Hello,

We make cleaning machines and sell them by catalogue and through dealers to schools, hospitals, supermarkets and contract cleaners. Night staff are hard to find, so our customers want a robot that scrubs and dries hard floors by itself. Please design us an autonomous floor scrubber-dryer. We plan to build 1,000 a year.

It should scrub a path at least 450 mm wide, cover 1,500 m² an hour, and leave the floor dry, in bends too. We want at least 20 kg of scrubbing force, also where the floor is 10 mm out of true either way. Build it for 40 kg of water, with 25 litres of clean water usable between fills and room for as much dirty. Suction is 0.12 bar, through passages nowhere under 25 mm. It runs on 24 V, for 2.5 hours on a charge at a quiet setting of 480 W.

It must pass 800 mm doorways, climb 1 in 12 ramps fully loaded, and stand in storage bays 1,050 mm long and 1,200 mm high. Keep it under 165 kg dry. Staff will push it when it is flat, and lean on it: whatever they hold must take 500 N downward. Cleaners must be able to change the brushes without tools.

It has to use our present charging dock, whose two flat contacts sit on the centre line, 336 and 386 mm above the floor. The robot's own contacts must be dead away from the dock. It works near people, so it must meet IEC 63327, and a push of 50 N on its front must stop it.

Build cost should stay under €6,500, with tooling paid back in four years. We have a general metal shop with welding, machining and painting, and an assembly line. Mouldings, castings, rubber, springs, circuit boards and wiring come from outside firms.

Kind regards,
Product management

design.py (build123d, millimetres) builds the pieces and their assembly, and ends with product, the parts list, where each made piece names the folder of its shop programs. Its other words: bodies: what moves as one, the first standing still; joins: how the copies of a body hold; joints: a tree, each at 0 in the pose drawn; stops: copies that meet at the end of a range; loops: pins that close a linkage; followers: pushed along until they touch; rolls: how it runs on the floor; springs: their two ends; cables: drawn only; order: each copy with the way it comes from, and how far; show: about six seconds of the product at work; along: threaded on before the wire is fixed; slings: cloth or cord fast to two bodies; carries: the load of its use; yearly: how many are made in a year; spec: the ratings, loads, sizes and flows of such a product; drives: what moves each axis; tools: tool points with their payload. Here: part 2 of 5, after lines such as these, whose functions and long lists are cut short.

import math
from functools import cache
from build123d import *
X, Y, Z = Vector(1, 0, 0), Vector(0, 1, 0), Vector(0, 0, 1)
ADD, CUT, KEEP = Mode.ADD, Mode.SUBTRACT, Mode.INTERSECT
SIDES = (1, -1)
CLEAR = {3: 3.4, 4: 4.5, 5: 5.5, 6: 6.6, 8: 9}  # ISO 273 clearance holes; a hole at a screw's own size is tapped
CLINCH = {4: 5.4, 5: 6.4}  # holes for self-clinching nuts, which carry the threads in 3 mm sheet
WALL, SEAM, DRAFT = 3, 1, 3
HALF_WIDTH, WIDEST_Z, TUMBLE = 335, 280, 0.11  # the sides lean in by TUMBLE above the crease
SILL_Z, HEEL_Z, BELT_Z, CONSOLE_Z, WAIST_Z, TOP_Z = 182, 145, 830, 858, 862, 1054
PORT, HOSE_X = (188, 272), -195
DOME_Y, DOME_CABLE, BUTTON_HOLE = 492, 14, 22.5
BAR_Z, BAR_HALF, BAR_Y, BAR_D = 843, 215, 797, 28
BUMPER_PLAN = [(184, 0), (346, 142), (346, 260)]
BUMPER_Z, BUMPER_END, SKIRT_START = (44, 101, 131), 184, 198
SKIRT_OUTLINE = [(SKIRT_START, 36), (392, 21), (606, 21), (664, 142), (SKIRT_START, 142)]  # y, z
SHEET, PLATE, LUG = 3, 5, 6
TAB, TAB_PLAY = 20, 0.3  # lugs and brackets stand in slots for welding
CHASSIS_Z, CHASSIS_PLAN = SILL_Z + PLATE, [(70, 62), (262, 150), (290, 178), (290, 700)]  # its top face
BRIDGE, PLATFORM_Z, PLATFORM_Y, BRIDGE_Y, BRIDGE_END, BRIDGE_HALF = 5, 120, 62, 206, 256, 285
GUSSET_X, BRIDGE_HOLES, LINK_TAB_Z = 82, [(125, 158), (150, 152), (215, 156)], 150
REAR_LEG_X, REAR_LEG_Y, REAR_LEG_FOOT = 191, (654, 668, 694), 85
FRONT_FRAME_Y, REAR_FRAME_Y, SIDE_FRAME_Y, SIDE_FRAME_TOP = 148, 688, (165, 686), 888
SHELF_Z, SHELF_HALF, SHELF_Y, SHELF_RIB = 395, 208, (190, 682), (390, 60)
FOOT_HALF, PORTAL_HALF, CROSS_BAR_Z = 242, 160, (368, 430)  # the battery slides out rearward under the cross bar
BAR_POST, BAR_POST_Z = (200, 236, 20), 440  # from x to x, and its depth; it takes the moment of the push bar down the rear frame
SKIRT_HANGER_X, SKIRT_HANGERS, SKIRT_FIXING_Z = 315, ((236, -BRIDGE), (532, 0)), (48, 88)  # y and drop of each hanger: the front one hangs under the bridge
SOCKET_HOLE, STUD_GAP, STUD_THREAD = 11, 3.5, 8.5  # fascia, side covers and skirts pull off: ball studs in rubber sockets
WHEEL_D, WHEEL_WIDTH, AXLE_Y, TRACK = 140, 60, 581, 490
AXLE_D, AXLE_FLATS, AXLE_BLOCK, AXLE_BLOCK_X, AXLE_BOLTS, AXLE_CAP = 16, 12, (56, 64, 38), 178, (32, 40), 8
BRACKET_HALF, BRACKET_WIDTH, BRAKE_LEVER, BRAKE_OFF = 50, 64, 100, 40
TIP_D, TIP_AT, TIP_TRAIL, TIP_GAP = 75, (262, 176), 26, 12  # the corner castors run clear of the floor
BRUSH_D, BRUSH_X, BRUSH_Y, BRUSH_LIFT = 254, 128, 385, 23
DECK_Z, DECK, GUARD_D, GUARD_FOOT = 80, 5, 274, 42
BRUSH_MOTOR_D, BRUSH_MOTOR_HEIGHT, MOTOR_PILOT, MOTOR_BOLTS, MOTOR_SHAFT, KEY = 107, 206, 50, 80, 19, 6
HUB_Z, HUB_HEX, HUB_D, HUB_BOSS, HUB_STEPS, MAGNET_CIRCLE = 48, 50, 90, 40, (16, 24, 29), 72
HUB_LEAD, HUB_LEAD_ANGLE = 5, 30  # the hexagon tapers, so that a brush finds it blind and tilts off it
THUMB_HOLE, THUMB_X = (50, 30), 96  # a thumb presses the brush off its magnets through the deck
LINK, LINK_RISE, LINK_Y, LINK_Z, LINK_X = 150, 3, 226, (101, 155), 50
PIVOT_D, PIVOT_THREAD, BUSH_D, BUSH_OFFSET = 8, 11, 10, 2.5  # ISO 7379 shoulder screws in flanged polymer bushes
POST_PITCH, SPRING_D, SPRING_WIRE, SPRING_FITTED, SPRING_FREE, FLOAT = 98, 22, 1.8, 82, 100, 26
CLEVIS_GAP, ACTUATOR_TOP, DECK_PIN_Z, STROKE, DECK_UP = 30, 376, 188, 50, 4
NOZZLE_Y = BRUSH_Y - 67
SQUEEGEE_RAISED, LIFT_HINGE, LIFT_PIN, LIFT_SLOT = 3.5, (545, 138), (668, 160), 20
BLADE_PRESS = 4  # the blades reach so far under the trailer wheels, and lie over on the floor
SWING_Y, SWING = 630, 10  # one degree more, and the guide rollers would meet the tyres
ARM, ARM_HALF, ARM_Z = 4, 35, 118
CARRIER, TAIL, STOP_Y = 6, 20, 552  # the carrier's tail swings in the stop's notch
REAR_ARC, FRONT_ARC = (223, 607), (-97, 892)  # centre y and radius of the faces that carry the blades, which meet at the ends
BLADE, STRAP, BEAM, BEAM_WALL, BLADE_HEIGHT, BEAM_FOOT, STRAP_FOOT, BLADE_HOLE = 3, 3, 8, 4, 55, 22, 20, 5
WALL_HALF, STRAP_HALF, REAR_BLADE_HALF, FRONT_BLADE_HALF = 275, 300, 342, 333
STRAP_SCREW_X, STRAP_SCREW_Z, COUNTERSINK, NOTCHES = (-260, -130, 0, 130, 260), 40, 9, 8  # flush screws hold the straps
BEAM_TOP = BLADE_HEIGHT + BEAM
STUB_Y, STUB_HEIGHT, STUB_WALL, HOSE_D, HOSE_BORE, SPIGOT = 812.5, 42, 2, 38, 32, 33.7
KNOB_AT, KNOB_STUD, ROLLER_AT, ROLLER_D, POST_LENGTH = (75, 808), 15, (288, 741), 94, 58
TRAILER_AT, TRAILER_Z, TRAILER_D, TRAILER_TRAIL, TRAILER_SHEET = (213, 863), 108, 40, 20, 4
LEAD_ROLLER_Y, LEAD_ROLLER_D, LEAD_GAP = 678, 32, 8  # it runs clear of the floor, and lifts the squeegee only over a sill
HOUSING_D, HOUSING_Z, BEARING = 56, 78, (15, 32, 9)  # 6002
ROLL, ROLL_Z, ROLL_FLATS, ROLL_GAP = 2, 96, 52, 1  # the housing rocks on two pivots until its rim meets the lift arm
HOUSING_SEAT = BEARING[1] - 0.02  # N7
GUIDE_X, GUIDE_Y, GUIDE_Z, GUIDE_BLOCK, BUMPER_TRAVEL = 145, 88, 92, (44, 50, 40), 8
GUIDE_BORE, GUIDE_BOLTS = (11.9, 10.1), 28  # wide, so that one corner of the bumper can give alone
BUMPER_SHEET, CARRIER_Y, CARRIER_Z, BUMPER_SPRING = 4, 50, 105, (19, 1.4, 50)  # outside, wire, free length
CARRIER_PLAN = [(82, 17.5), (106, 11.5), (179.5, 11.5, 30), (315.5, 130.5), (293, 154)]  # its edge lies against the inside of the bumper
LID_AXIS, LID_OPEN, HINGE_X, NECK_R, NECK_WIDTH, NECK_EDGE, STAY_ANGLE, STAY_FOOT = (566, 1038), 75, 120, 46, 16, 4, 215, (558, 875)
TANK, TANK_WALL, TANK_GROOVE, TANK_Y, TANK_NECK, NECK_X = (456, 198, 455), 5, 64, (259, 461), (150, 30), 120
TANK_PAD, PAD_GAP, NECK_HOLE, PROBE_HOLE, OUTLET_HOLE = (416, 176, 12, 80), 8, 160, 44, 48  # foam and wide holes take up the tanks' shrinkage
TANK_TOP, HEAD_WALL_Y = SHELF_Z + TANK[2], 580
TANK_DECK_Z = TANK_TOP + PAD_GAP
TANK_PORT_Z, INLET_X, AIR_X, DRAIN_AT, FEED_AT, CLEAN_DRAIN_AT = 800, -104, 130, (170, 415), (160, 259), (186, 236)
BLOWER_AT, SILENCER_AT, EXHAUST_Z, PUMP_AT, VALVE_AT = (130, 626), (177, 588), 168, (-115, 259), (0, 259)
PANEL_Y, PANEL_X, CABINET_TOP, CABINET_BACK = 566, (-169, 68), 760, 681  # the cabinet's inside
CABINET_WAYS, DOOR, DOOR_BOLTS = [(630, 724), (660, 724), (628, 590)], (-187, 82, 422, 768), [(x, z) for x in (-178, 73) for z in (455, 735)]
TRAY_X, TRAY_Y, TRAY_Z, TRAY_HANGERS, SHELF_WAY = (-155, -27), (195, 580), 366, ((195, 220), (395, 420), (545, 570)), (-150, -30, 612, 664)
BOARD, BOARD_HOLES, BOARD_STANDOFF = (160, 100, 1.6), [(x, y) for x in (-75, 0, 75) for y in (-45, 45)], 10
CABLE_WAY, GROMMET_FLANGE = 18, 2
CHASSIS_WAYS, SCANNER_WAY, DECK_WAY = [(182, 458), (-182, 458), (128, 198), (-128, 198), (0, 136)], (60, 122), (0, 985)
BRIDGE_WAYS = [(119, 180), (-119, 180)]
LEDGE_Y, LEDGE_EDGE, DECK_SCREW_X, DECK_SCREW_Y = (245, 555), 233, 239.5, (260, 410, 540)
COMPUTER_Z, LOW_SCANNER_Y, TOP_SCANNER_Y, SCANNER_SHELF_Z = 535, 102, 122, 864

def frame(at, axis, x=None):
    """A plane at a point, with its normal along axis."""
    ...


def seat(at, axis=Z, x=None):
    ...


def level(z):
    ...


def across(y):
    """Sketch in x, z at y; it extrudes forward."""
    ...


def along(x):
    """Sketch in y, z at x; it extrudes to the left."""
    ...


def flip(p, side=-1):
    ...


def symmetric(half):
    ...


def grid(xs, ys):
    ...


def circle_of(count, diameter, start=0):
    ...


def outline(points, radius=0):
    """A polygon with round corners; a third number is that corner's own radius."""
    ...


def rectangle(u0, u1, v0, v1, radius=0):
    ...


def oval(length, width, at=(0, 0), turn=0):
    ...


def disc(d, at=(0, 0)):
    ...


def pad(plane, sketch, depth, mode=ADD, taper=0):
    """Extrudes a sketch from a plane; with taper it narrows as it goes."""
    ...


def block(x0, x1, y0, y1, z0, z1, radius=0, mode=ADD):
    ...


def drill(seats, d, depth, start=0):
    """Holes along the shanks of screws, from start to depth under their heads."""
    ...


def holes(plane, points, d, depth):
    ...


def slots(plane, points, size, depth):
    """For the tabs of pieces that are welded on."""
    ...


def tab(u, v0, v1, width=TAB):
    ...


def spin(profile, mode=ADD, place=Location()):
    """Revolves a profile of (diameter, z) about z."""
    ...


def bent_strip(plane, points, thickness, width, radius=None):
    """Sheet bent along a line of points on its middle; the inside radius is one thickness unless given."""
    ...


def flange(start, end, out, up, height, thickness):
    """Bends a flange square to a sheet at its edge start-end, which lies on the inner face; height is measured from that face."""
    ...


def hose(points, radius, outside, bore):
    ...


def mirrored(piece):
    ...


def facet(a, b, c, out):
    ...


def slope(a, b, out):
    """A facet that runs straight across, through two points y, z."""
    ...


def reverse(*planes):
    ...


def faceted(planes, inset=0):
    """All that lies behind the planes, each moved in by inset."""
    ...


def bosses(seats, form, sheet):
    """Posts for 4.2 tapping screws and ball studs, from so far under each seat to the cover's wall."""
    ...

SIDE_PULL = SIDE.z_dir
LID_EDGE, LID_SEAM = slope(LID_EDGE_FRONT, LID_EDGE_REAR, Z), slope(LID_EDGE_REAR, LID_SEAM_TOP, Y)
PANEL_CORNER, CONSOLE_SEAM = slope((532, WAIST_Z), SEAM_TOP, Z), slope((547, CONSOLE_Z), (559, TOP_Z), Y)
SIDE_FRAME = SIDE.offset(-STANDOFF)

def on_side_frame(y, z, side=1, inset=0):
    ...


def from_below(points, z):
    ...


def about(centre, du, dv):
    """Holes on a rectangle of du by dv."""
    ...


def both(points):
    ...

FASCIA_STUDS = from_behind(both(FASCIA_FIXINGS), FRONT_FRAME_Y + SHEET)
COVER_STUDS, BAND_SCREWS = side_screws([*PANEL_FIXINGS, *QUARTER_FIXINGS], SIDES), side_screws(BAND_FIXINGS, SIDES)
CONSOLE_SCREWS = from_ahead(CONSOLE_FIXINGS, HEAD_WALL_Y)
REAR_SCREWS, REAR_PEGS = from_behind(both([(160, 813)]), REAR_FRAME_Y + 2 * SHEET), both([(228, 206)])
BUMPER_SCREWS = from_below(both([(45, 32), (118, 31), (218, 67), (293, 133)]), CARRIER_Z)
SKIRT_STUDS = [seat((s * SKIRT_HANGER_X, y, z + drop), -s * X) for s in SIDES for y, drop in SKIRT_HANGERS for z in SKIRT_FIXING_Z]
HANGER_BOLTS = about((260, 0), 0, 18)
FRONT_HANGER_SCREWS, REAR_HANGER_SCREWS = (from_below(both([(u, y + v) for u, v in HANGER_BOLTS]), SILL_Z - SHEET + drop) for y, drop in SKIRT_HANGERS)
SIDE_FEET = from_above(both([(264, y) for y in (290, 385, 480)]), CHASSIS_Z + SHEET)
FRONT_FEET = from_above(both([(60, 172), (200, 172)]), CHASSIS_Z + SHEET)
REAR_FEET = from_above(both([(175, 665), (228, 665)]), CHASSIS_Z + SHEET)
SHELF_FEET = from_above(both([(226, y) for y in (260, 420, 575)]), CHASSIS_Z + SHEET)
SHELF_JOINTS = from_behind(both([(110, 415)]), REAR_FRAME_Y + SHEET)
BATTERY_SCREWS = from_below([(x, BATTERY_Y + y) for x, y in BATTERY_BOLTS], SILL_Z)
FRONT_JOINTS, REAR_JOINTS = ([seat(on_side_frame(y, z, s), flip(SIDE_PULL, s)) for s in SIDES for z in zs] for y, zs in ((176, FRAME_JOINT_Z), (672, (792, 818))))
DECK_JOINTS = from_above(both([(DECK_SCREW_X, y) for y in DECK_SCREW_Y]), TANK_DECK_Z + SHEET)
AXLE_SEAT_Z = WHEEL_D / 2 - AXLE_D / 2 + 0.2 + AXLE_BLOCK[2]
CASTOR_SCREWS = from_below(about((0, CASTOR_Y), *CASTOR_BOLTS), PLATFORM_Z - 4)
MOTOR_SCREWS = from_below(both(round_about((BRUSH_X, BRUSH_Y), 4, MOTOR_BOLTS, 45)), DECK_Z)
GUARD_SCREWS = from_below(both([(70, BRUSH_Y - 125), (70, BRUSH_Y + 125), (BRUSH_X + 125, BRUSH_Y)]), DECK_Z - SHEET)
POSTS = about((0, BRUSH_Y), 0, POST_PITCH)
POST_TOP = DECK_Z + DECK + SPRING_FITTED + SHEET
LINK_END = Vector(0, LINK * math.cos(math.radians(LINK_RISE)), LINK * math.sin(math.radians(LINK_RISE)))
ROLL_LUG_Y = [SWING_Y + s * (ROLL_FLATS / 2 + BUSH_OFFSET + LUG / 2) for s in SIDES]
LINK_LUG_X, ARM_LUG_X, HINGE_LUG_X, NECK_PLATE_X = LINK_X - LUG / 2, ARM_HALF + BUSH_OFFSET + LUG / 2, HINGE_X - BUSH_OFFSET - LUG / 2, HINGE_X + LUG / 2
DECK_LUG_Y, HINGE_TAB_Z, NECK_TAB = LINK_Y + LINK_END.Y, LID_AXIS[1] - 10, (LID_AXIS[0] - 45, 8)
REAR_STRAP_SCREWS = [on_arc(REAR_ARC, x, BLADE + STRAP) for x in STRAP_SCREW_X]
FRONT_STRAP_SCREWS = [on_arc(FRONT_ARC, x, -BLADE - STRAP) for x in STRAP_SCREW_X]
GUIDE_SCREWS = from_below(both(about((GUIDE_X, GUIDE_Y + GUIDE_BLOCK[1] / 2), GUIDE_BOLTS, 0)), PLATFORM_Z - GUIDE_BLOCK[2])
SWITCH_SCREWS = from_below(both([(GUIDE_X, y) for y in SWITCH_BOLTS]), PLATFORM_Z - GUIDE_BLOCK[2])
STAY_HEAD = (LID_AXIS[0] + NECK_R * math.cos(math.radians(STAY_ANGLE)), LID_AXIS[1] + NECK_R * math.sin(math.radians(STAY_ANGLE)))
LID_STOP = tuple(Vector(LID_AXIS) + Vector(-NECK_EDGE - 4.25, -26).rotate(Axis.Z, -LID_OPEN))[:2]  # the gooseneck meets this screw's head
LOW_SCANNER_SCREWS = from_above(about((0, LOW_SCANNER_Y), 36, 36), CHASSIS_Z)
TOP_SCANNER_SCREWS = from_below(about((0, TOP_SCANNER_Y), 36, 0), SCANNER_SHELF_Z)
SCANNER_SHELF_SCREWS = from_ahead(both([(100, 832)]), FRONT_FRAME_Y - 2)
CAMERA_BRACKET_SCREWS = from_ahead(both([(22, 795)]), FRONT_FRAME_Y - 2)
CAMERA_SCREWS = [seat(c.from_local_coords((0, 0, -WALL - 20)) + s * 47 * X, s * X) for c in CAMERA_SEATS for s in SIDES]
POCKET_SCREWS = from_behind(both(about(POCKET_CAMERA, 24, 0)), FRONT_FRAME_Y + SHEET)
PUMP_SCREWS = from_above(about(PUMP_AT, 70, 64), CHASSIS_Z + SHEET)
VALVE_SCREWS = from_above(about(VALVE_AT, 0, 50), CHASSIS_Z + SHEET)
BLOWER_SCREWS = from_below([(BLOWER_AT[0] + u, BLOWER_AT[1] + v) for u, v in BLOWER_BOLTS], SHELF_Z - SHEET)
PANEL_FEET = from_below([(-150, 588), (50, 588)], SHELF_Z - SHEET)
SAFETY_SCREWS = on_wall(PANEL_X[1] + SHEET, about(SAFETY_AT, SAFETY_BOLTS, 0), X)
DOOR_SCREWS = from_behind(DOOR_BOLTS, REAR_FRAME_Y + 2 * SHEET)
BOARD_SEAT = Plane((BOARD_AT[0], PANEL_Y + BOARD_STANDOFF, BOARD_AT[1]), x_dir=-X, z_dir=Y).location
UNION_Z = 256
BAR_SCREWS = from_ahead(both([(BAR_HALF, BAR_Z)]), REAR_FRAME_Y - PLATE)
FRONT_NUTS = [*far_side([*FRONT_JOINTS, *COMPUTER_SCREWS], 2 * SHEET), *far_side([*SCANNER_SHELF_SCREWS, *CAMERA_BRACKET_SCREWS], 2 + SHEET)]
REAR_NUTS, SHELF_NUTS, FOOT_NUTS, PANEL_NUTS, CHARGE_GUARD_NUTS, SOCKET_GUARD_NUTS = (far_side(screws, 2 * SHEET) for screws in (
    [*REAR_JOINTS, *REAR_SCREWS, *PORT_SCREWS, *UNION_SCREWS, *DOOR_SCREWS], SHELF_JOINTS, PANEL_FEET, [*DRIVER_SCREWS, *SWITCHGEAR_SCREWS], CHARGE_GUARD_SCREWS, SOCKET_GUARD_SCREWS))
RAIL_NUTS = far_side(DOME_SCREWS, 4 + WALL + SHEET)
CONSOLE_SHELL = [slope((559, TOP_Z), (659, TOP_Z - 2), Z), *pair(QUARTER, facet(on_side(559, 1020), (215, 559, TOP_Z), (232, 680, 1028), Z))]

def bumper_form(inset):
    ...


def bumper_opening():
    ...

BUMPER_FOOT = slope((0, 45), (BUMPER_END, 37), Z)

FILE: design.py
BUMPER_BACK = slope((BUMPER_END, 37), (BUMPER_END - 5, BUMPER_Z[2]), Y)


@cache
def make_bumper():
    with BuildPart() as bumper:
        add(bumper_form(0))
        add(bumper_form(WALL), mode=CUT)
        add(faceted([BUMPER_BACK, *reverse(BUMPER_FOOT)]), mode=KEEP)
        add(bumper_opening(), mode=CUT)
        for at in BUMPER_SCREWS:  # a rib ties each boss to the front wall
            x, y, z = at.position
            out = Vector(0, -1) if abs(x) < BUMPER_PLAN[0][0] else flip(Vector(BUMPER_PLAN[1]) - Vector(BUMPER_PLAN[0]), math.copysign(1, x)).cross(Z) * math.copysign(1, x)
            add(pad(frame((x, y, BUMPER_Z[2]), Z, out), rectangle(2, 45, -1.2, 1.2), z + BUMPER_SHEET + 1 - BUMPER_Z[2], Mode.PRIVATE, taper=1) & bumper_form(WALL / 2))
        bosses(BUMPER_SCREWS, bumper_form, BUMPER_SHEET)
    return bumper.part


SKIRT_CREASE, SKIRT_EDGE = [(346, SKIRT_START, 104), (337, 650, 120)], 304
SKIRT_FACETS = [facet(*SKIRT_CREASE, (346, SKIRT_START, 30), X), facet(*SKIRT_CREASE, (325, SKIRT_START, 130), Z), facet((325, 200, 130), (325, 600, 130), (300, 200, 131), Z)]


@cache
def skirt_form(inset):
    return faceted(SKIRT_FACETS, inset)


@cache
def make_skirt_left():
    with BuildPart() as skirt:
        add(skirt_form(0))
        add(skirt_form(WALL), mode=CUT)
        pad(along(SKIRT_EDGE), outline([(*p, r) for p, r in zip(SKIRT_OUTLINE, (3, 200, 45, 3, 3))]), 50, KEEP, taper=1.5)
        bosses(SKIRT_STUDS[:4], skirt_form, SHEET + STUD_GAP)
    return skirt.part


def make_skirt_right():
    return mirrored(make_skirt_left())


# ---------------------------------------------------------------- chassis: one weldment
def make_chassis_plate():
    with BuildPart() as plate:
        pad(level(SILL_Z), outline(symmetric(CHASSIS_PLAN), 8), PLATE)
        pad(level(SILL_Z), oval(2 * BRUSH_X + 134, 134, (0, BRUSH_Y)), PLATE, CUT)  # brush motors and lift
        holes(level(SILL_Z), both([(BRUSH_X, NOZZLE_Y)]), 36, PLATE)  # water tubes
        pad(level(SILL_Z), rectangle(-40, 40, 626, 710, 6), PLATE, CUT)  # the lift arm rises into it, and its actuator comes out rearward
        holes(level(SILL_Z), [*CHASSIS_WAYS, CLEAN_DRAIN_AT], CABLE_WAY, PLATE)
        holes(level(SILL_Z), [SILENCER_AT], HOSE_D + 1, PLATE)  # the blower's damp air leaves under the chassis
        slots(level(SILL_Z), both([(ARM_LUG_X, LIFT_HINGE[0])]), (LUG, TAB), PLATE)
        slots(level(SILL_Z), both(about((AXLE_BLOCK_X, AXLE_Y), 0, 2 * BRACKET_HALF)), (TAB, PLATE), PLATE)
        drill(BATTERY_SCREWS, CLEAR[6], PLATE)
        drill([*FRONT_FEET, *SIDE_FEET, *REAR_FEET, *SHELF_FEET, *REAR_HANGER_SCREWS, *PUMP_SCREWS, *VALVE_SCREWS], 5, 10)
        drill(FRONT_HANGER_SCREWS, 7, 14)  # room for their tips
        drill(LOW_SCANNER_SCREWS, CLEAR[4], PLATE)
    return plate.part


def make_castor_bridge():
    middle = BRIDGE / 2
    with BuildPart() as bridge:
        bent_strip(along(-BRIDGE_HALF), [(PLATFORM_Y, PLATFORM_Z + middle), (BRIDGE_Y + middle, PLATFORM_Z + middle), (BRIDGE_Y + middle, SILL_Z - middle), (BRIDGE_END, SILL_Z - middle)], BRIDGE, 2 * BRIDGE_HALF)
        pad(level(PLATFORM_Z), outline(symmetric([(175, PLATFORM_Y), (BRIDGE_HALF, 158), (BRIDGE_HALF, BRIDGE_END + 4)])), 70, KEEP)
        drill(CASTOR_SCREWS, CLEAR[8], 10)
        holes(level(PLATFORM_Z), both([TIP_AT]), 10.5, BRIDGE)
        holes(level(PLATFORM_Z), BRIDGE_WAYS, CABLE_WAY, BRIDGE)
        holes(level(SILL_Z - BRIDGE), [CLEAN_DRAIN_AT], CABLE_WAY, BRIDGE)
        holes(across(BRIDGE_Y + BRIDGE), both(BRIDGE_HOLES), 8, BRIDGE)
        slots(across(BRIDGE_Y + BRIDGE), both([(LINK_LUG_X, LINK_TAB_Z)]), (LUG, TAB), BRIDGE)
        drill([*GUIDE_SCREWS, *SWITCH_SCREWS, *FRONT_HANGER_SCREWS], 5, 46)
        drill([*PUMP_SCREWS, *VALVE_SCREWS], 7, 14)  # room for their tips
    return bridge.part


def make_gusset():
    low = PLATFORM_Z + BRIDGE
    with BuildPart() as gusset:
        pad(along(-BRIDGE / 2), outline([(130, low), (BRIDGE_Y - 7, low), (BRIDGE_Y, low + 7), (BRIDGE_Y, SILL_Z), (165, SILL_Z), (130, 160)]), BRIDGE)
    return gusset.part


def make_link_lug():
    back, top = BRIDGE_Y + BRIDGE, SILL_Z - BRIDGE
    with BuildPart() as lug:
        pad(along(-LUG / 2), outline([(back, 86, 6), (242, 86, 12), (242, top), (back + 7, top), (back, top - 7)]), LUG)
        pad(along(-LUG / 2), rectangle(BRIDGE_Y, back, LINK_TAB_Z - TAB / 2, LINK_TAB_Z + TAB / 2), LUG)
        holes(along(-LUG / 2), [(LINK_Y, z) for z in LINK_Z], 6, LUG)
    return lug.part


def make_arm_lug():
    y, z = LIFT_HINGE
    with BuildPart() as lug:
        pad(along(-LUG / 2), outline([(y - 14, z - 14, 10), (y + 14, z - 14, 10), (y + 26, SILL_Z), (y - 26, SILL_Z)]) + tab(y, SILL_Z, CHASSIS_Z), LUG)
        holes(along(-LUG / 2), [LIFT_HINGE], BUSH_D, LUG)
    return lug.part


def make_wheel_bracket():
    half, low = BRACKET_HALF, AXLE_SEAT_Z + PLATE / 2
    with BuildPart() as bracket:
        bent_strip(along(-BRACKET_WIDTH / 2), [(-half, SILL_Z), (-half, low), (half, low), (half, SILL_Z)], PLATE, BRACKET_WIDTH)
        for s in SIDES:
            pad(across(s * half + PLATE / 2), tab(0, SILL_Z, CHASSIS_Z), PLATE)
        holes(level(AXLE_SEAT_Z), about((0, 0), *AXLE_BOLTS), CLEAR[8], PLATE)
    return bracket.part


def make_rear_leg():
    """A channel behind each wheel, on which the robot is blocked up."""
    (top, foot, back), half = REAR_LEG_Y, 21
    with BuildPart() as leg:
        bent_strip(level(REAR_LEG_FOOT), [(-half, top), (-half, back - SHEET / 2), (half, back - SHEET / 2), (half, top)], SHEET, SILL_Z - REAR_LEG_FOOT)
        pad(along(-30), outline([(top, SILL_Z), (foot, REAR_LEG_FOOT, 5), (back, REAR_LEG_FOOT), (back, SILL_Z)]), 60, KEEP)
    return leg.part


def make_axle_block():
    """Its slot takes the two flats of the hub motor's axle, 0.2 shallower than the axle so that the cap grips."""
    width, length, height = AXLE_BLOCK
    with BuildPart() as axle_block:
        Box(width, length, height, align=(Align.CENTER, Align.CENTER, Align.MAX))
        block(-width, width, -AXLE_FLATS / 2 - 0.025, AXLE_FLATS / 2 + 0.025, 0.2 - AXLE_D, 0, mode=CUT)
        holes(level(-height), about((0, 0), *AXLE_BOLTS), CLEAR[8], height)
    return axle_block.part


def make_axle_cap():
    with BuildPart() as cap:
        block(-AXLE_BLOCK[0] / 2, AXLE_BLOCK[0] / 2, -AXLE_BLOCK[1] / 2, AXLE_BLOCK[1] / 2, 0, AXLE_CAP, 4)
        holes(level(0), about((0, 0), *AXLE_BOLTS), CLEAR[8], AXLE_CAP)
    return cap.part


# ---------------------------------------------------------------- upper frame
def frame_x(z, inset):
    return on_side_frame(0, z, 1, inset).X


@cache
def make_side_frame_left():
    front, rear = SIDE_FRAME_Y
    foot, knee = CHASSIS_Z + SHEET / 2, WIDEST_Z - 1
    with BuildPart() as side:
        bent_strip(across(rear), [(244, foot), (281, foot), (frame_x(knee, SHEET / 2), knee), (frame_x(SIDE_FRAME_TOP, SHEET / 2), SIDE_FRAME_TOP)], SHEET, rear - front)
        for corners in ([(230, 300), (400, 300), (455, 570), (230, 570)], [(230, 610), (458, 610), (478, 835), (230, 835)],
                        [(598, 295), (710, 295), (710, 772), (560, 772), (560, 690), (598, 690)]):
            flat = [SIDE_FRAME.to_local_coords(on_side_frame(y, z)) for y, z in corners]
            pad(SIDE_FRAME, outline([(p.X, p.Y) for p in flat], 12), -SHEET, CUT)
        block(200, 340, 598, 700, 150, 320, mode=CUT)  # the drain recess runs down through the foot
        add(frame(on_side_frame(front, 855), SIDE_PULL).location * Solid.make_box(40, 60, 20, Plane((0, 0, -10))), mode=CUT)  # under the band's nose
        drill(COVER_STUDS, SOCKET_HOLE, SHEET)
        drill(BAND_SCREWS, CLEAR[4], SHEET)
        drill([*FRONT_JOINTS, *REAR_JOINTS, *SIDE_FEET], CLEAR[5], SHEET)
        drill(REAR_HANGER_SCREWS, 7, 12)  # room for their tips
    return side.part


def make_side_frame_right():
    return mirrored(make_side_frame_left())


def make_deck_ledge():
    with BuildPart() as ledge:
        block(LEDGE_EDGE, frame_x(TANK_DECK_Z, SHEET), *LEDGE_Y, TANK_DECK_Z - PLATE, TANK_DECK_Z)
        drill(DECK_JOINTS, 5, SHEET + PLATE)
    return ledge.part


def end_frame(y, inward, top, flange_z, flange_depth):
    """A cross wall on a foot, with a flange along each side frame; y is its inner face."""
    edge = lambda z: Vector(frame_x(z, 3 * SHEET), y, z)
    low, high = flange_z
    half = [(FOOT_HALF, CHASSIS_Z + 2 * SHEET), (FOOT_HALF, 208), (edge(290).X - 6, 290), (edge(low).X - 6, low - 0.66), (edge(low).X, low), (edge(high).X, high), (edge(high).X - 6, high - 0.66), (edge(top).X - 6, top)]
    pad(across(y), outline(symmetric(half)), SHEET * inward.Y)
    flange((-FOOT_HALF, y, CHASSIS_Z + 2 * SHEET), (FOOT_HALF, y, CHASSIS_Z + 2 * SHEET), -Z, inward, 34, SHEET)
    for s in SIDES:
        flange(flip(edge(low), s), flip(edge(high), s), flip(SIDE_PULL, s), inward, flange_depth, SHEET)


def make_front_frame():
    with BuildPart() as wall:
        end_frame(FRONT_FRAME_Y + SHEET, Y, 850, (310, 830), 38)
        for opening in (rectangle(-160, 160, 285, 440, 15), rectangle(-170, 170, 630, 750, 15), rectangle(135, 215, 470, 600, 15), rectangle(-215, -135, 470, 600, 15)):
            pad(across(FRONT_FRAME_Y), opening, -SHEET, CUT)
        drill(FASCIA_STUDS, SOCKET_HOLE, SHEET)
        drill(POCKET_SCREWS, CLEAR[4], SHEET)
        drill(FRONT_FEET, CLEAR[5], SHEET)
        drill(FRONT_NUTS, CLINCH[5], SHEET)
        drill(CHARGE_GUARD_NUTS, CLINCH[4], SHEET)
    return wall.part

def make_rear_frame():
    with BuildPart() as wall:
        end_frame(REAR_FRAME_Y, -Y, CONSOLE_Z - 1, (780, 836), 28)
        for left, right in ((PANEL_X[0] + SHEET, PANEL_X[1] - 2 * SHEET), (DOOR[1] + 2, BAR_POST[0] - 10)):  # to the cabinet and to the blower
            pad(across(REAR_FRAME_Y), rectangle(left, right, CROSS_BAR_Z[1], CABINET_TOP - SHEET, 12), -SHEET, CUT)
        portal = [(PORTAL_HALF, SILL_Z, 0), (PORTAL_HALF, CROSS_BAR_Z[0]), (24, CROSS_BAR_Z[0]), (24, SHELF_Z - 5)]  # the notch passes the actuator's eye
        pad(across(REAR_FRAME_Y + SHEET), outline(symmetric(portal), 5), 40, CUT)
        holes(across(REAR_FRAME_Y + SHEET), [(HOSE_X, UNION_Z)], 40, SHEET)
        holes(across(REAR_FRAME_Y + SHEET), [PORT], 24, SHEET)
        holes(across(REAR_FRAME_Y + SHEET), REAR_PEGS, 9.5, SHEET)
        drill([*REAR_FEET, *SHELF_JOINTS], CLEAR[5], SHEET)
        drill(BAR_SCREWS, CLEAR[8], PLATE + SHEET)
        drill(REAR_NUTS, CLINCH[5], SHEET)
    return wall.part


def make_bar_post():
    """An angle behind each foot of the push bar; with a hole at each end it serves both sides."""
    (inner, outer, depth), top, middle = BAR_POST, CONSOLE_Z - 1, REAR_FRAME_Y - PLATE / 2
    with BuildPart() as post:
        bent_strip(level(BAR_POST_Z), [(inner, middle), (outer - PLATE / 2, middle), (outer - PLATE / 2, REAR_FRAME_Y - depth)], PLATE, top - BAR_POST_Z)
        holes(across(REAR_FRAME_Y), [(BAR_HALF, BAR_Z), (BAR_HALF, BAR_POST_Z + top - BAR_Z)], CLEAR[8], PLATE)
    return post.part


def make_tank_shelf():
    foot, top, leg = CHASSIS_Z + SHEET / 2, SHELF_Z - SHEET / 2, SHELF_HALF - SHEET / 2
    with BuildPart() as shelf:
        bent_strip(across(SHELF_Y[1]), [(-240, foot), (-leg, foot), (-leg, top), (leg, top), (leg, foot), (240, foot)], SHEET, SHELF_Y[1] - SHELF_Y[0])
        flange((-150, SHELF_Y[1], SHELF_Z), (150, SHELF_Y[1], SHELF_Z), Y, Z, 32, SHEET)
        for y0, y1 in ((225, 330), (355, 480), (500, 575)):
            pad(along(-SHELF_HALF), rectangle(y0, y1, 225, 375, 15), 2 * SHELF_HALF, CUT)
        block(190, 245, 608, 690, CHASSIS_Z, 215, mode=CUT)  # room for the rear frame's foot
        holes(level(SHELF_Z - SHEET), [DRAIN_AT, FEED_AT], OUTLET_HOLE, SHEET)  # one outlet locates each tank
        holes(level(SHELF_Z - SHEET), [SILENCER_AT], 35, SHEET)
        pad(level(SHELF_Z), rectangle(*SHELF_WAY, 15), -SHEET, CUT)  # cables
        block(-245, -172, 594, 690, CHASSIS_Z, SHELF_Z, mode=CUT)  # suction hose
        drill([*SHELF_FEET, *BLOWER_SCREWS, *PANEL_FEET], CLEAR[5], SHEET)
        drill(SHELF_NUTS, CLINCH[5], SHEET)
        drill(SOCKET_GUARD_NUTS, CLINCH[4], SHEET)
    return shelf.part


def make_shelf_rib():
    """Stands between the tanks, over the deck's actuator."""
    half, height = SHELF_RIB[0] / 2, SHELF_RIB[1]
    with BuildPart() as rib:
        pad(across(SHEET / 2), outline([(-half, 0), (half, 0), (half, height, 10), (-half, height, 10)]), SHEET)
    return rib.part


def make_cable_tray():
    """Hangs under the shelf; leads come in over its low sides, and are tied through the holes in its floor."""
    (left, right), (front, rear), top = TRAY_X, TRAY_Y, SHELF_Z - SHEET
    with BuildPart() as tray:
        bent_strip(across(rear), [(left, top), (left, TRAY_Z + 1), (right, TRAY_Z + 1), (right, top)], 2, rear - front)
        for (_, start), (end, _) in zip(TRAY_HANGERS, [*TRAY_HANGERS[1:], (rear + 10, 0)]):
            pad(along(left - 2), rectangle(start, end, TRAY_Z + 11, top + 10, 4), right - left + 4, CUT)
        holes(level(TRAY_Z), grid((left + 20, (left + right) / 2, right - 20), (front + 15, (front + rear) / 2, rear - 15)), 6, 2)
    return tray.part


def clevis(length, pin_z):
    """A channel on z = 0, with holes for a pin across its cheeks."""
    half = (CLEVIS_GAP + SHEET) / 2
    bent_strip(across(length / 2), [(-half, pin_z + 12), (-half, SHEET / 2), (half, SHEET / 2), (half, pin_z + 12)], SHEET, length)
    holes(along(-20), [(0, pin_z)], PIVOT_D + 0.2, 40)


def make_actuator_clevis():
    with BuildPart() as fork:
        clevis(30, SHELF_Z - SHEET - ACTUATOR_TOP)
    return fork.part


def make_tank_deck():
    """Holds the tanks down; its rear wall carries the lid's hinges and the console. Between that and the front rim, a spill runs off at the sides."""
    rear, top = HEAD_WALL_Y - SHEET, TANK_DECK_Z + SHEET
    with BuildPart() as deck:
        pad(level(TANK_DECK_Z), outline(symmetric([(184, 158), (232, 205), (232, rear)])), SHEET)
        for y in DECK_SCREW_Y:
            block(-246.5, 246.5, y - 12, y + 12, TANK_DECK_Z, top, 3)
        flange((-184, 158, top), (184, 158, top), -Y, Z, 18, SHEET)
        flange((-232, rear, top), (232, rear, top), Y, Z, LID_AXIS[1] + 8 - top, SHEET)
        for s in SIDES:
            pad(across(HEAD_WALL_Y), outline([(s * 233, 1020), (s * 233, 1050), (s * 203, 1050)]), -SHEET, CUT)
        holes(level(TANK_DECK_Z), grid((-NECK_X, NECK_X), TANK_Y), NECK_HOLE, SHEET)
        holes(level(TANK_DECK_Z), grid([0], TANK_Y), PROBE_HOLE, SHEET)
        holes(across(HEAD_WALL_Y + SHEET), [DECK_WAY], CABLE_WAY, SHEET)
        slots(across(HEAD_WALL_Y + SHEET), both([(HINGE_LUG_X, HINGE_TAB_Z)]), (LUG, TAB), SHEET)
        slots(level(TANK_DECK_Z), [(NECK_PLATE_X, STAY_FOOT[0])], (LUG, TAB / 2), SHEET)
        drill(DECK_JOINTS, CLEAR[5], SHEET)
        drill(CONSOLE_SCREWS, CLEAR[4], SHEET)
    return deck.part


def make_hinge_lug():
    y, z = LID_AXIS
    with BuildPart() as lug:
        pad(along(-LUG / 2), outline([(y - 35, z - 10, 7), (HEAD_WALL_Y, z - 26), (HEAD_WALL_Y, z + 8), (y - 35, z + 8, 7)]), LUG)
        pad(along(-LUG / 2), rectangle(HEAD_WALL_Y, HEAD_WALL_Y + SHEET, HINGE_TAB_Z - TAB / 2, HINGE_TAB_Z + TAB / 2), LUG)
        holes(along(-LUG / 2), [LID_AXIS], 6, LUG)
        holes(along(-LUG / 2), [LID_STOP], 5, LUG)
    return lug.part


def make_stay_lug():
    (y, z), low = STAY_FOOT, TANK_DECK_Z + SHEET
    with BuildPart() as lug:
        pad(along(-LUG / 2), outline([(y - 13, low), (y + 13, low), (y + 9, z + 9, 7), (y - 9, z + 9, 7)]) + tab(y, TANK_DECK_Z, low, TAB / 2), LUG)
        holes(along(-LUG / 2), [STAY_FOOT], 6, LUG)
    return lug.part


RAIL_Z = TOP_Z - WALL - SHEET


def make_lid_rail():
    with BuildPart() as rail:
        pad(level(RAIL_Z), outline(symmetric([(88, 446), (198, 527), (198, 535)]), 3), SHEET)
        slots(level(RAIL_Z), both([(NECK_PLATE_X, NECK_TAB[0])]), (LUG, NECK_TAB[1]), SHEET)
        drill(RAIL_NUTS, CLINCH[4], SHEET)
        holes(level(RAIL_Z), [(0, DOME_Y)], DOME_CABLE, SHEET)
    return rail.part


def make_gooseneck():
    y, z = LID_AXIS
    back = y - NECK_EDGE + NECK_WIDTH
    with BuildPart() as neck:
        with BuildSketch(along(-LUG / 2)):
            with Locations(LID_AXIS):
                Circle(NECK_R + NECK_WIDTH / 2)
                Circle(NECK_R - NECK_WIDTH / 2, mode=CUT)
            add(rectangle(y - 60, back, z - 60, RAIL_Z), mode=KEEP)
            add(rectangle(y - NECK_EDGE, back, z - NECK_R, z))
            add([disc(2 * (back - y), LID_AXIS), disc(22, STAY_HEAD), tab(NECK_TAB[0], RAIL_Z, RAIL_Z + SHEET, NECK_TAB[1])])
        extrude(amount=LUG)
        holes(along(-LUG / 2), [LID_AXIS], BUSH_D, LUG)
        holes(along(-LUG / 2), [STAY_HEAD], 6, LUG)
    return neck.part


def make_lid_seal():
    """Fills the seam between lid and console."""
    with BuildPart() as seal:
        add(faceted(CONSOLE_SHELL, 0.5))
        add(faceted(CONSOLE_SHELL, WALL + 1.5), mode=CUT)
        add(faceted([CONSOLE_SEAM, *reverse(LID_SEAM.offset(2), LID_EDGE)]), mode=KEEP)
    return seal.part


def make_scanner_shelf():
    top = SCANNER_SHELF_Z + 1
    with BuildPart() as shelf:
        bent_strip(along(-136), [(FRONT_FRAME_Y - 1, 818), (FRONT_FRAME_Y - 1, top), (93, top), (93, top + 17)], 2, 272)
        drill(SCANNER_SHELF_SCREWS, CLEAR[5], 2)
        drill(TOP_SCANNER_SCREWS, CLEAR[4], 2)
        holes(level(SCANNER_SHELF_Z), [SCANNER_WAY], CABLE_WAY, 2)
    return shelf.part


def make_camera_bracket():
    back = FRONT_FRAME_Y - 1
    with BuildPart() as bracket:
        bent_strip(level(772), [(-46, 58), (-46, back), (46, back), (46, 58)], 2, 58)
        pad(along(-50), outline([(58, 776, 3), (70, 772), (150, 772), (150, 815), (125, 815), (100, 830), (76, 830, 3)]), 100, KEEP)
        drill(CAMERA_BRACKET_SCREWS, CLEAR[5], 2)
        drill(CAMERA_SCREWS, CLEAR[4], 2)
    return bracket.part


def make_electronics_panel():
    """A cabinet, open only toward its door: the roof overlaps the cheeks, and its lip sheds drips to the sides."""
    (left, right), face, relief = PANEL_X, PANEL_Y + SHEET, 2
    x0, x1, z0, z1 = left + SHEET, right - SHEET, SHELF_Z + 2 * SHEET, CABINET_TOP - SHEET
    lip, roof = CABINET_BACK - SHEET, CABINET_TOP + SHEET
    with BuildPart() as panel:
        pad(across(face), rectangle(x0, x1, z0 + relief, z1 - relief) + rectangle(x0 + relief, x1 - relief, z0, z1), SHEET)
        flange((x0 + relief, face, z0), (x1 - relief, face, z0), -Z, Y, 31, SHEET)
        for x, out in ((x0, -X), (x1, X)):
            flange((x, face, z0 + relief), (x, face, z1 - relief), out, Y, CABINET_BACK - face, SHEET)
        flange((x0 + relief, face, z1), (x1 - relief, face, z1), Z, Y, lip - face, SHEET)
        block(left - SHEET, right + SHEET, face + 3 * SHEET, lip, CABINET_TOP, roof)
        flange((left - SHEET, lip, roof), (right + SHEET, lip, roof), Y, Z, 12, SHEET)
        holes(along(right), CABINET_WAYS, CABLE_WAY, SHEET)
        drill(FOOT_NUTS, CLINCH[5], SHEET)
        drill(SAFETY_SCREWS, CLEAR[4], SHEET)
        drill(PANEL_NUTS, CLINCH[4], SHEET)
        drill([BOARD_SEAT * Pos(*at) for at in BOARD_HOLES], 4.2, 12)  # clinch standoffs
    return panel.part


def make_cabinet_door():
    with BuildPart() as door:
        pad(across(REAR_FRAME_Y + SHEET), rectangle(*DOOR, 6), -SHEET)
        drill(DOOR_SCREWS, CLEAR[5], SHEET)
    return door.part


def make_skirt_hanger():
    top, out = SILL_Z - SHEET / 2, SKIRT_HANGER_X + SHEET / 2
    with BuildPart() as hanger:
        bent_strip(across(18), [(248, top), (282, top), (282, 124), (out, 100), (out, 38)], SHEET, 36)
        holes(level(SILL_Z - SHEET), HANGER_BOLTS, CLEAR[5], SHEET)
        holes(along(SKIRT_HANGER_X), [(0, z) for z in SKIRT_FIXING_Z], SOCKET_HOLE, SHEET)
    return hanger.part


BAR_BEND, BAR_WALL = 56, 2


def make_push_bar():
    start = REAR_FRAME_Y + SHEET
    with BuildPart() as bar:
        hose([(BAR_HALF, start, BAR_Z), (BAR_HALF, BAR_Y, BAR_Z), (-BAR_HALF, BAR_Y, BAR_Z), (-BAR_HALF, start, BAR_Z)], BAR_BEND, BAR_D, BAR_D - 2 * BAR_WALL)
    return bar.part


# ---------------------------------------------------------------- turned pieces: profiles of (diameter, z)
def tapped(d, start, depth):
    """A blind hole at its thread's size, down (depth below 0) or up from a face, that ends in the drill's point."""
    way, core = math.copysign(1, depth), d - {5: 0.8, 6: 1, 8: 1.25}[d]
    end = start + depth
    spin([(0, start), (d, start), (d, end), (core, end), (core, end + way * 4), (0, end + way * (4 + 0.3 * core))], CUT)


def turned(profile, *blind_holes):
    with BuildPart() as piece:
        spin(profile)
        for hole in blind_holes:
            tapped(*hole)
    return piece.part


def stepped(*steps):
    """Diameters and where each ends, from z = 0 up, with both ends chamfered."""
    points, z = [], 0
    for d, end in steps:
        points += [(d, z), (d, end)]
        z = end
    (first, _), (last, _) = steps[0], steps[-1]
    return [(0, 0), (first - 1, 0), (first, 0.5), *points[1:-1], (last, z - 0.5), (last - 1, z), (0, z)]


PLUG_THREAD, END_THREAD, SHAFT_THREAD = 16, 12, 13
BAR_PLUG = stepped((BAR_D - 2 * BAR_WALL - 0.2, 28))
SPRING_POST = stepped((16, SPRING_FITTED - FLOAT), (12, SPRING_FITTED + SHEET))
GUIDE_ROD = stepped((14, GUIDE_Y - CARRIER_Y - BUMPER_TRAVEL), (9.9, GUIDE_Y - CARRIER_Y + GUIDE_BLOCK[1]))
SWING_SHAFT = stepped((30, 7), (19, 9), (BEARING[0] + 0.01, 45))  # k5
POST_RELIEF, POST_GROOVE, POST_FLATS = 2, (28.5, 29.6), 10  # a washer spans the thread's relief; the groove takes a DIN 6799 8 clip
POST_TIP = -POST_RELIEF - BEAM
ROLLER_POST = [(0, POST_TIP), (6.4, POST_TIP), (8, POST_TIP + 0.8), (8, -POST_RELIEF), (6.4, -POST_RELIEF), (6.4, 0), (11.9, 0), (11.9, POST_GROOVE[0]), (8, POST_GROOVE[0]), (8, POST_GROOVE[1]), (11.9, POST_GROOVE[1]),
               (11.9, POST_LENGTH), (18, POST_LENGTH), (18, POST_LENGTH + 2), (13, POST_LENGTH + 2), (13, POST_LENGTH + 7.5), (12, POST_LENGTH + 8), (0, POST_LENGTH + 8)]
SHORT_GRIP, LONG_GRIP = CLEVIS_GAP + 2 * SHEET + 0.4, 2 * ARM_HALF + 0.4


def pin_profile(grip):
    """The groove takes a DIN 6799 6 clip."""
    return [(0, -grip - 4), (6.9, -grip - 4), (7.9, -grip - 3.5), (7.9, -grip - 0.8), (6, -grip - 0.8), (6, -grip), (7.9, -grip), (7.9, 0), (12, 0), (12, 2.5), (11, 3), (0, 3)]


def make_bar_plug():
    return turned(BAR_PLUG, (8, 0, PLUG_THREAD))


def make_spring_post():
    return turned(SPRING_POST, (6, 0, END_THREAD), (6, SPRING_POST[-1][1], -END_THREAD))


def make_guide_rod():
    return turned(GUIDE_ROD, (6, 0, END_THREAD), (6, GUIDE_ROD[-1][1], -END_THREAD))


def make_swing_shaft():
    return turned(SWING_SHAFT, (8, 0, SHAFT_THREAD), (6, SWING_SHAFT[-1][1], -END_THREAD))


def make_roller_post():
    with BuildPart() as post:
        spin(ROLLER_POST)
        with BuildSketch(level(POST_LENGTH + 2)):  # spanner flats
            Rectangle(20, 20)
            Rectangle(POST_FLATS, 20, mode=CUT)
        extrude(amount=6, mode=CUT)
    return post.part


def make_short_pin():
    return turned(pin_profile(SHORT_GRIP))


def make_long_pin():
    return turned(pin_profile(LONG_GRIP))


HOUSING_HEIGHT, HOUSING_WAIST = ARM_Z - ROLL_GAP - HOUSING_Z, 28
UPPER_SEAT = HOUSING_HEIGHT - 3 - BEARING[2]
LEAD_ROLLER, PIN_SPACER = ([(8.2, 0), (d - 2 * edge, 0), (d, edge), (d, length - edge), (d - 2 * edge, length), (8.2, length)]
                           for d, length, edge in ((LEAD_ROLLER_D, CLEVIS_GAP - 1, 1.5), (18, ARM_HALF - ARM - CLEVIS_GAP / 2, 0.5)))


def make_swing_housing():
    seat_d, width, top = HOUSING_SEAT, BEARING[2], HOUSING_HEIGHT
    with BuildPart() as housing:
        spin([(seat_d + 1, 0), (HOUSING_D - 1, 0), (HOUSING_D, 0.5), (HOUSING_D, top - 0.5), (HOUSING_D - 1, top), (seat_d + 1, top), (seat_d, top - 0.5), (seat_d, UPPER_SEAT), (HOUSING_WAIST, UPPER_SEAT), (HOUSING_WAIST, width), (seat_d, width), (seat_d, 0.5)])
        block(-HOUSING_D, HOUSING_D, -ROLL_FLATS / 2, ROLL_FLATS / 2, 0, top, mode=KEEP)
        holes(across(ROLL_FLATS / 2), [(0, ROLL_Z - HOUSING_Z)], 6, ROLL_FLATS)
    return housing.part


def make_lead_roller():
    return turned(LEAD_ROLLER)


def make_pin_spacer():
    """Keeps the actuator's eye midway between the lift arm's cheeks."""
    return turned(PIN_SPACER)


# ---------------------------------------------------------------- brush deck
def make_deck_plate():
    with BuildPart() as plate:
        pad(level(DECK_Z), oval(2 * BRUSH_X + GUARD_D - 2, GUARD_D - 2, (0, BRUSH_Y)), DECK)
        holes(level(DECK_Z), both([(BRUSH_X, BRUSH_Y)]), MOTOR_PILOT + 0.3, DECK)
        drill([*MOTOR_SCREWS, *from_below(POSTS, DECK_Z)], CLEAR[6], DECK)
        holes(level(DECK_Z), both([(BRUSH_X, NOZZLE_Y)]), 10, DECK)
        for at in both([(BRUSH_X + THUMB_X, BRUSH_Y)]):
            pad(level(DECK_Z), oval(*THUMB_HOLE, at, 90), DECK, CUT)
        slots(level(DECK_Z), both([(LINK_LUG_X, DECK_LUG_Y)]), (LUG, TAB), DECK)
        drill(GUARD_SCREWS, 5, 8)
    return plate.part


def make_deck_lug():
    y, low = DECK_LUG_Y, DECK_Z + DECK
    with BuildPart() as lug:
        pad(along(-LUG / 2), outline([(y - 32, low), (y + 32, low), (y + 14, LINK_Z[1] + 21, 10), (y - 14, LINK_Z[1] + 21, 10)]) + tab(y, DECK_Z, low), LUG)
        holes(along(-LUG / 2), [(y, z + LINK_END.Z) for z in LINK_Z], 6, LUG)
    return lug.part


def make_lift_link():
    with BuildPart() as link:
        pad(level(-LUG / 2), oval(LINK + 22, 22, (LINK / 2, 0)), LUG)
        holes(level(-LUG / 2), [(0, 0), (LINK, 0)], BUSH_D, LUG)
    return link.part


def make_crosshead():
    with BuildPart() as crosshead:
        clevis(POST_PITCH + 30, DECK_PIN_Z - POST_TOP + SHEET)
        holes(level(0), about((0, 0), 0, POST_PITCH), 12.4, SHEET)
    return crosshead.part


def guard_form(inset):
    plan = oval(2 * BRUSH_X + GUARD_D - 2 * inset, GUARD_D - 2 * inset, (0, BRUSH_Y))
    return pad(level(GUARD_FOOT), plan, DECK_Z - GUARD_FOOT - inset, Mode.PRIVATE, taper=1)


def make_splash_guard():
    with BuildPart() as guard:
        add(guard_form(0))
        add(guard_form(SHEET), mode=CUT)
        pad(level(DECK_Z), oval(2 * BRUSH_X + GUARD_D - 42, GUARD_D - 42, (0, BRUSH_Y)), -SHEET, CUT, taper=DRAFT)
        drill(GUARD_SCREWS, CLEAR[6], SHEET)  # wide, for the moulding's shrinkage
    return guard.part


KEYWAY_TO, MAGNET = MOTOR_SHAFT / 2 + 2.8, (15, 5)  # DIN 6885 keyway
HUB_TAPER = HUB_LEAD / math.tan(math.radians(HUB_LEAD_ANGLE))


def make_brush_hub():
    hexagon, flange_top, top = HUB_STEPS
    with BuildPart() as hub:
        with BuildSketch(level(HUB_TAPER)) as land:
            RegularPolygon(HUB_HEX / 2, 6, major_radius=False)
        extrude(amount=hexagon - HUB_TAPER)
        extrude(land.sketch, HUB_TAPER, dir=-Z, taper=HUB_LEAD_ANGLE)
        spin([(0, hexagon), (HUB_D, hexagon), (HUB_D, flange_top), (HUB_BOSS, flange_top), (HUB_BOSS, top), (0, top)])
        spin([(0, 0), (MOTOR_SHAFT + 0.02, 0), (MOTOR_SHAFT + 0.02, top - 0.5), (MOTOR_SHAFT + 1, top), (0, top)], CUT)
        block(0, KEYWAY_TO, -KEY / 2, KEY / 2, 0, top, mode=CUT)
        holes(level(hexagon), circle_of(3, MAGNET_CIRCLE, 30), MAGNET[0] + 0.1, MAGNET[1])
    return hub.part


# ---------------------------------------------------------------- squeegee
def arc_band(arc, inner, outer, half_width, z0, z1, mode=ADD):
    """Part of a ring about the arc's centre, between two offsets from it, with square-cut ends."""
    centre, radius = arc
    angle = math.degrees(math.asin(half_width / radius))
    section = Plane.YZ * rectangle(radius + inner, radius + outer, z0, z1)
    return add(Pos(0, centre) * Rot(0, 0, -angle) * revolve(section, Axis.Z, 2 * angle, mode=Mode.PRIVATE), mode=mode)


def arc_point(arc, x, out=0):
    return x, arc[0] + math.sqrt((arc[1] + out) ** 2 - x * x)


def make_beam_top():
    end, over = FRONT_BLADE_HALF - 2, BLADE + STRAP  # it roofs the suction channel to its ends
    with BuildPart() as top:
        with BuildSketch(level(BLADE_HEIGHT)):
            with BuildLine():
                for arc, out in ((REAR_ARC, over), (FRONT_ARC, -over)):
                    ThreePointArc(*[arc_point(arc, x, out) for x in (-end, 0, end)])
                for x in (-end, end):
                    Line(arc_point(REAR_ARC, x, over), arc_point(FRONT_ARC, x, -over))
            make_face()
            add([disc(32, at) for at in both([ROLLER_AT])])
        extrude(amount=BEAM)
        holes(level(BLADE_HEIGHT), [(0, STUB_Y)], 27, BEAM)
        holes(level(BLADE_HEIGHT), both([KNOB_AT, ROLLER_AT]), 8, BEAM)
    return top.part


def curved_strip(arc, inner, outer, half_width, low, screws, hole, countersunk=False):
    with BuildPart() as strip:
        arc_band(arc, inner, outer, half_width, low, BLADE_HEIGHT)
        head = [(COUNTERSINK + 2, 1), (hole, (hole - COUNTERSINK) / 2)] if countersunk else [(hole, 1)]
        for at in screws:
            spin([(0, 1), *head, (hole, -12), (0, -12)], CUT, at * Rot(0, 0, 90))
    return strip.part


def make_beam_rear_wall():
    return curved_strip(REAR_ARC, -BEAM_WALL, 0, WALL_HALF, BEAM_FOOT, REAR_STRAP_SCREWS, 4)


def make_beam_front_wall():
    return curved_strip(FRONT_ARC, 0, BEAM_WALL, WALL_HALF, BEAM_FOOT, FRONT_STRAP_SCREWS, 4)


def make_rear_strap():
    return curved_strip(REAR_ARC, BLADE, BLADE + STRAP, STRAP_HALF, STRAP_FOOT, REAR_STRAP_SCREWS, CLEAR[4], True)


def make_front_strap():
    return curved_strip(FRONT_ARC, -BLADE - STRAP, -BLADE, STRAP_HALF, STRAP_FOOT, FRONT_STRAP_SCREWS, CLEAR[4], True)


def make_rear_blade():
    return curved_strip(REAR_ARC, 0, BLADE, REAR_BLADE_HALF, -BLADE_PRESS, REAR_STRAP_SCREWS, BLADE_HOLE)


NOTCH, NOTCH_X = (5, 12), [(k - (NOTCHES - 1) / 2) * 75 for k in range(NOTCHES)]


def make_front_blade():
    with BuildPart() as blade:
        add(curved_strip(FRONT_ARC, -BLADE, 0, FRONT_BLADE_HALF, -BLADE_PRESS, FRONT_STRAP_SCREWS, BLADE_HOLE))
        for x in NOTCH_X:  # water passes through these into the suction channel
            with Locations(Pos(0, FRONT_ARC[0]) * Rot(0, 0, -math.degrees(math.asin(x / FRONT_ARC[1]))) * Pos(0, FRONT_ARC[1] - BLADE / 2, -BLADE_PRESS)):
                Box(NOTCH[0], 2 * BLADE, 2 * NOTCH[1], mode=CUT)
    return blade.part


def make_suction_stub():
    with BuildPart() as stub:
        spin([(SPIGOT - 2 * STUB_WALL, 0), (SPIGOT, 0), (SPIGOT, STUB_HEIGHT), (SPIGOT - 2 * STUB_WALL, STUB_HEIGHT)])
    return stub.part


def make_trailer_bracket():
    y, middle = TRAILER_AT[1], TRAILER_SHEET / 2
    with BuildPart() as bracket:
        bent_strip(along(-18), [(768, BEAM_TOP + middle), (792, BEAM_TOP + middle), (792, TRAILER_Z + middle), (y + 16, TRAILER_Z + middle)], TRAILER_SHEET, 36)
        holes(level(TRAILER_Z), [(0, y)], CLEAR[8], TRAILER_SHEET)
    return bracket.part


def make_squeegee_carrier():
    x, y = KNOB_AT
    with BuildPart() as carrier:
        pad(level(BEAM_TOP), outline(symmetric([(TAIL / 2, STOP_Y - 14), (TAIL / 2, STOP_Y + 14), (32, SWING_Y), (32, 735), (x + 22, 785), (x + 22, y + 16)]), 6), CARRIER)
        for at, width in ((0, 48), (x, CLEAR[8]), (-x, CLEAR[8])):  # open slots: the beam slides out when its knobs are eased
            pad(level(BEAM_TOP), oval(60 + width, width, (at, (y if at else STUB_Y) + 30), 90), CARRIER, CUT)
        holes(level(BEAM_TOP), [(0, SWING_Y)], CLEAR[8], CARRIER)
    return carrier.part


def make_lead_fork():
    half, y, z = (CLEVIS_GAP + SHEET) / 2, LEAD_ROLLER_Y, LEAD_GAP + LEAD_ROLLER_D / 2
    with BuildPart() as fork:
        bent_strip(across(730), [(-half, 5), (-half, BEAM_TOP - SHEET / 2), (half, BEAM_TOP - SHEET / 2), (half, 5)], SHEET, 70, 4)
        pad(along(-20), outline([(y - 16, z + 1, 5), (y + 3, z - 15, 5), (726, 44), (726, BEAM_TOP), (696, BEAM_TOP), (696, 52)]), 40, KEEP)
        holes(along(-20), [(y, z)], PIVOT_D + 0.2, 40)
    return fork.part


def make_lift_arm():
    half, (y0, z0), (y1, z1) = ARM_HALF - ARM / 2, LIFT_HINGE, LIFT_PIN
    with BuildPart() as arm:
        bent_strip(across(y1 + 14), [(-half, z1 + 13), (-half, ARM_Z + ARM / 2), (half, ARM_Z + ARM / 2), (half, z1 + 13)], ARM, y1 - y0 + 28)
        pad(along(-40), outline([(y0 - 14, ARM_Z), (y1 + 14, ARM_Z), (y1 + 14, z1 + 13, 10), (y1 - 20, z1 + 13, 10), (y1 - 45, z0 + 14, 10), (y0 - 14, z0 + 14, 10)]), 80, KEEP)
        holes(along(-40), [LIFT_HINGE], 6, 80)
        pad(along(-40), oval(LIFT_SLOT + PIVOT_D - 0.1, PIVOT_D + 0.3, (y1, z1 - LIFT_SLOT / 2), 90), 80, CUT)  # on the floor, the squeegee floats on its pin
        holes(level(ARM_Z), [(0, SWING_Y)], 24, ARM)
        slots(level(ARM_Z), grid([0], [STOP_Y, *ROLL_LUG_Y]), (TAB, LUG), ARM)
    return arm.part


def make_roll_lug():
    with BuildPart() as lug:
        pad(across(LUG / 2), outline(symmetric([(22, ARM_Z), (12, ROLL_Z - 13, 10)])) + tab(0, ARM_Z, ARM_Z + ARM), LUG)
        holes(across(LUG / 2), [(0, ROLL_Z)], BUSH_D, LUG)
    return lug.part


def make_swing_stop():
    turn, root, foot = math.radians(SWING), ARM_HALF - 2 * ARM, BEAM_TOP - 2
    notch = TAIL / 2 / math.cos(turn) + (SWING_Y - STOP_Y + LUG / 2) * math.tan(turn)
    half = [(notch, BEAM_TOP + CARRIER + 3, 2), (notch, foot, 0), (notch + 12, foot, 3), (notch + 12, foot + 24, 10), (root, ARM_Z, 0)]
    with BuildPart() as stop:
        pad(across(STOP_Y + LUG / 2), outline(symmetric(half)) + tab(0, ARM_Z, ARM_Z + ARM), LUG)
        holes(across(STOP_Y + LUG / 2), [(0, ROLL_Z)], 10, LUG)  # for the key of the front roll screw
    return stop.part

# ---------------------------------------------------------------- bumper suspension
def make_bumper_carrier():
    edge = CARRIER_Y - 2 * BUMPER_SHEET
    with BuildPart() as carrier:
        pad(level(CARRIER_Z), outline(symmetric([*CARRIER_PLAN, (168, edge - 1)]), 4), BUMPER_SHEET)  # its wings back the bumper's corners
        for s in SIDES:
            block(s * GUIDE_X - 17, s * GUIDE_X + 17, edge - 2, edge, CARRIER_Z, CARRIER_Z + BUMPER_SHEET)
            flange((s * GUIDE_X - 17, edge, CARRIER_Z), (s * GUIDE_X + 17, edge, CARRIER_Z), Y, -Z, CARRIER_Z - GUIDE_Z + 14, BUMPER_SHEET)
        drill(BUMPER_SCREWS, CLEAR[4], BUMPER_SHEET)
        holes(across(CARRIER_Y), both([(GUIDE_X, GUIDE_Z)]), CLEAR[6], BUMPER_SHEET)
    return carrier.part


def make_guide_block():
    width, length, height = GUIDE_BLOCK
    with BuildPart() as guide:
        Box(width, length, height, align=(Align.CENTER, Align.CENTER, Align.MAX))
        pad(across(length / 2), oval(*GUIDE_BORE, (0, GUIDE_Z - PLATFORM_Z)), length, CUT)
        holes(level(-height), about((0, 0), GUIDE_BOLTS, 0), CLEAR[5], height)
    return guide.part


def coil(outside, wire, length):
    with BuildPart() as spring:
        spin([(outside - 2 * wire, 0), (outside, 0), (outside, length), (outside - 2 * wire, length)])
    return spring.part


def make_deck_spring():
    return coil(SPRING_D, SPRING_WIRE, SPRING_FITTED)


def make_bumper_spring():
    return coil(*BUMPER_SPRING[:2], GUIDE_Y - CARRIER_Y)


# ---------------------------------------------------------------- tanks: one mould, two sets of holes
@cache
def tank_form(inset):
    width, length, height = TANK
    with BuildSketch(mode=Mode.PRIVATE) as plan:
        add(rectangle(inset - width / 2, width / 2 - inset, inset - length / 2, length / 2 - inset, 30 - inset))
        add([disc(TANK_GROOVE + 2 * inset, (0, s * length / 2)) for s in SIDES], mode=CUT)  # grooves stiffen the wide walls against the vacuum
        fillet(plan.vertices().filter_by(lambda v: TANK_GROOVE / 4 < abs(v.X) < TANK_GROOVE), 20 - inset)
    with BuildPart(mode=Mode.PRIVATE) as form:
        for way in SIDES:
            pad(level(height / 2), plan.sketch, way * (height / 2 - inset), taper=0.6)
        fillet([e for k in (0, -1) for e in form.faces().sort_by(Axis.Z)[k].edges()], 14 - inset)
        for x in (-NECK_X, NECK_X):
            pad(level(height - inset), disc(TANK_NECK[0] - 2 * inset, (x, 0)), TANK_NECK[1], taper=1)
        if inset:  # the powder rounds the necks' roots inside
            fillet(form.edges().filter_by(GeomType.CIRCLE).filter_by(lambda e: e.is_closed).sort_by(Axis.Z)[:2], 0.8 * inset)
    return form.part


TANK_PORT, THROUGH_PORT, VENT, NOTCH_RADIUS = 25, 34, 3, 6
NECK_TOP = TANK[2] + TANK_NECK[1]
PROBE_PORT, FEED_PORT = Pos(0, 0, TANK[2]), seat((-FEED_AT[0], TANK_Y[0] - FEED_AT[1], 0), -Z)
REAR_WALL = TANK[1] / 2 - (TANK_PORT_Z - SHELF_Z - TANK[2] / 2) * math.tan(math.radians(0.6))
RECOVERY_PORTS = [seat((DRAIN_AT[0], DRAIN_AT[1] - TANK_Y[1], 0), -Z), *[seat((x, REAR_WALL, TANK_PORT_Z - SHELF_Z), Y + Z * math.tan(math.radians(0.6))) for x in (INLET_X, AIR_X)]]
# the necks that are opened, and the holes; the clean tank breathes through its blind neck, and the recovery tank has a neck over the basket and one over the float and the drain
CLEAN_CUTS = [-NECK_X], [(FEED_PORT, TANK_PORT), (PROBE_PORT, TANK_PORT), (Pos(NECK_X, 0, NECK_TOP), VENT)]
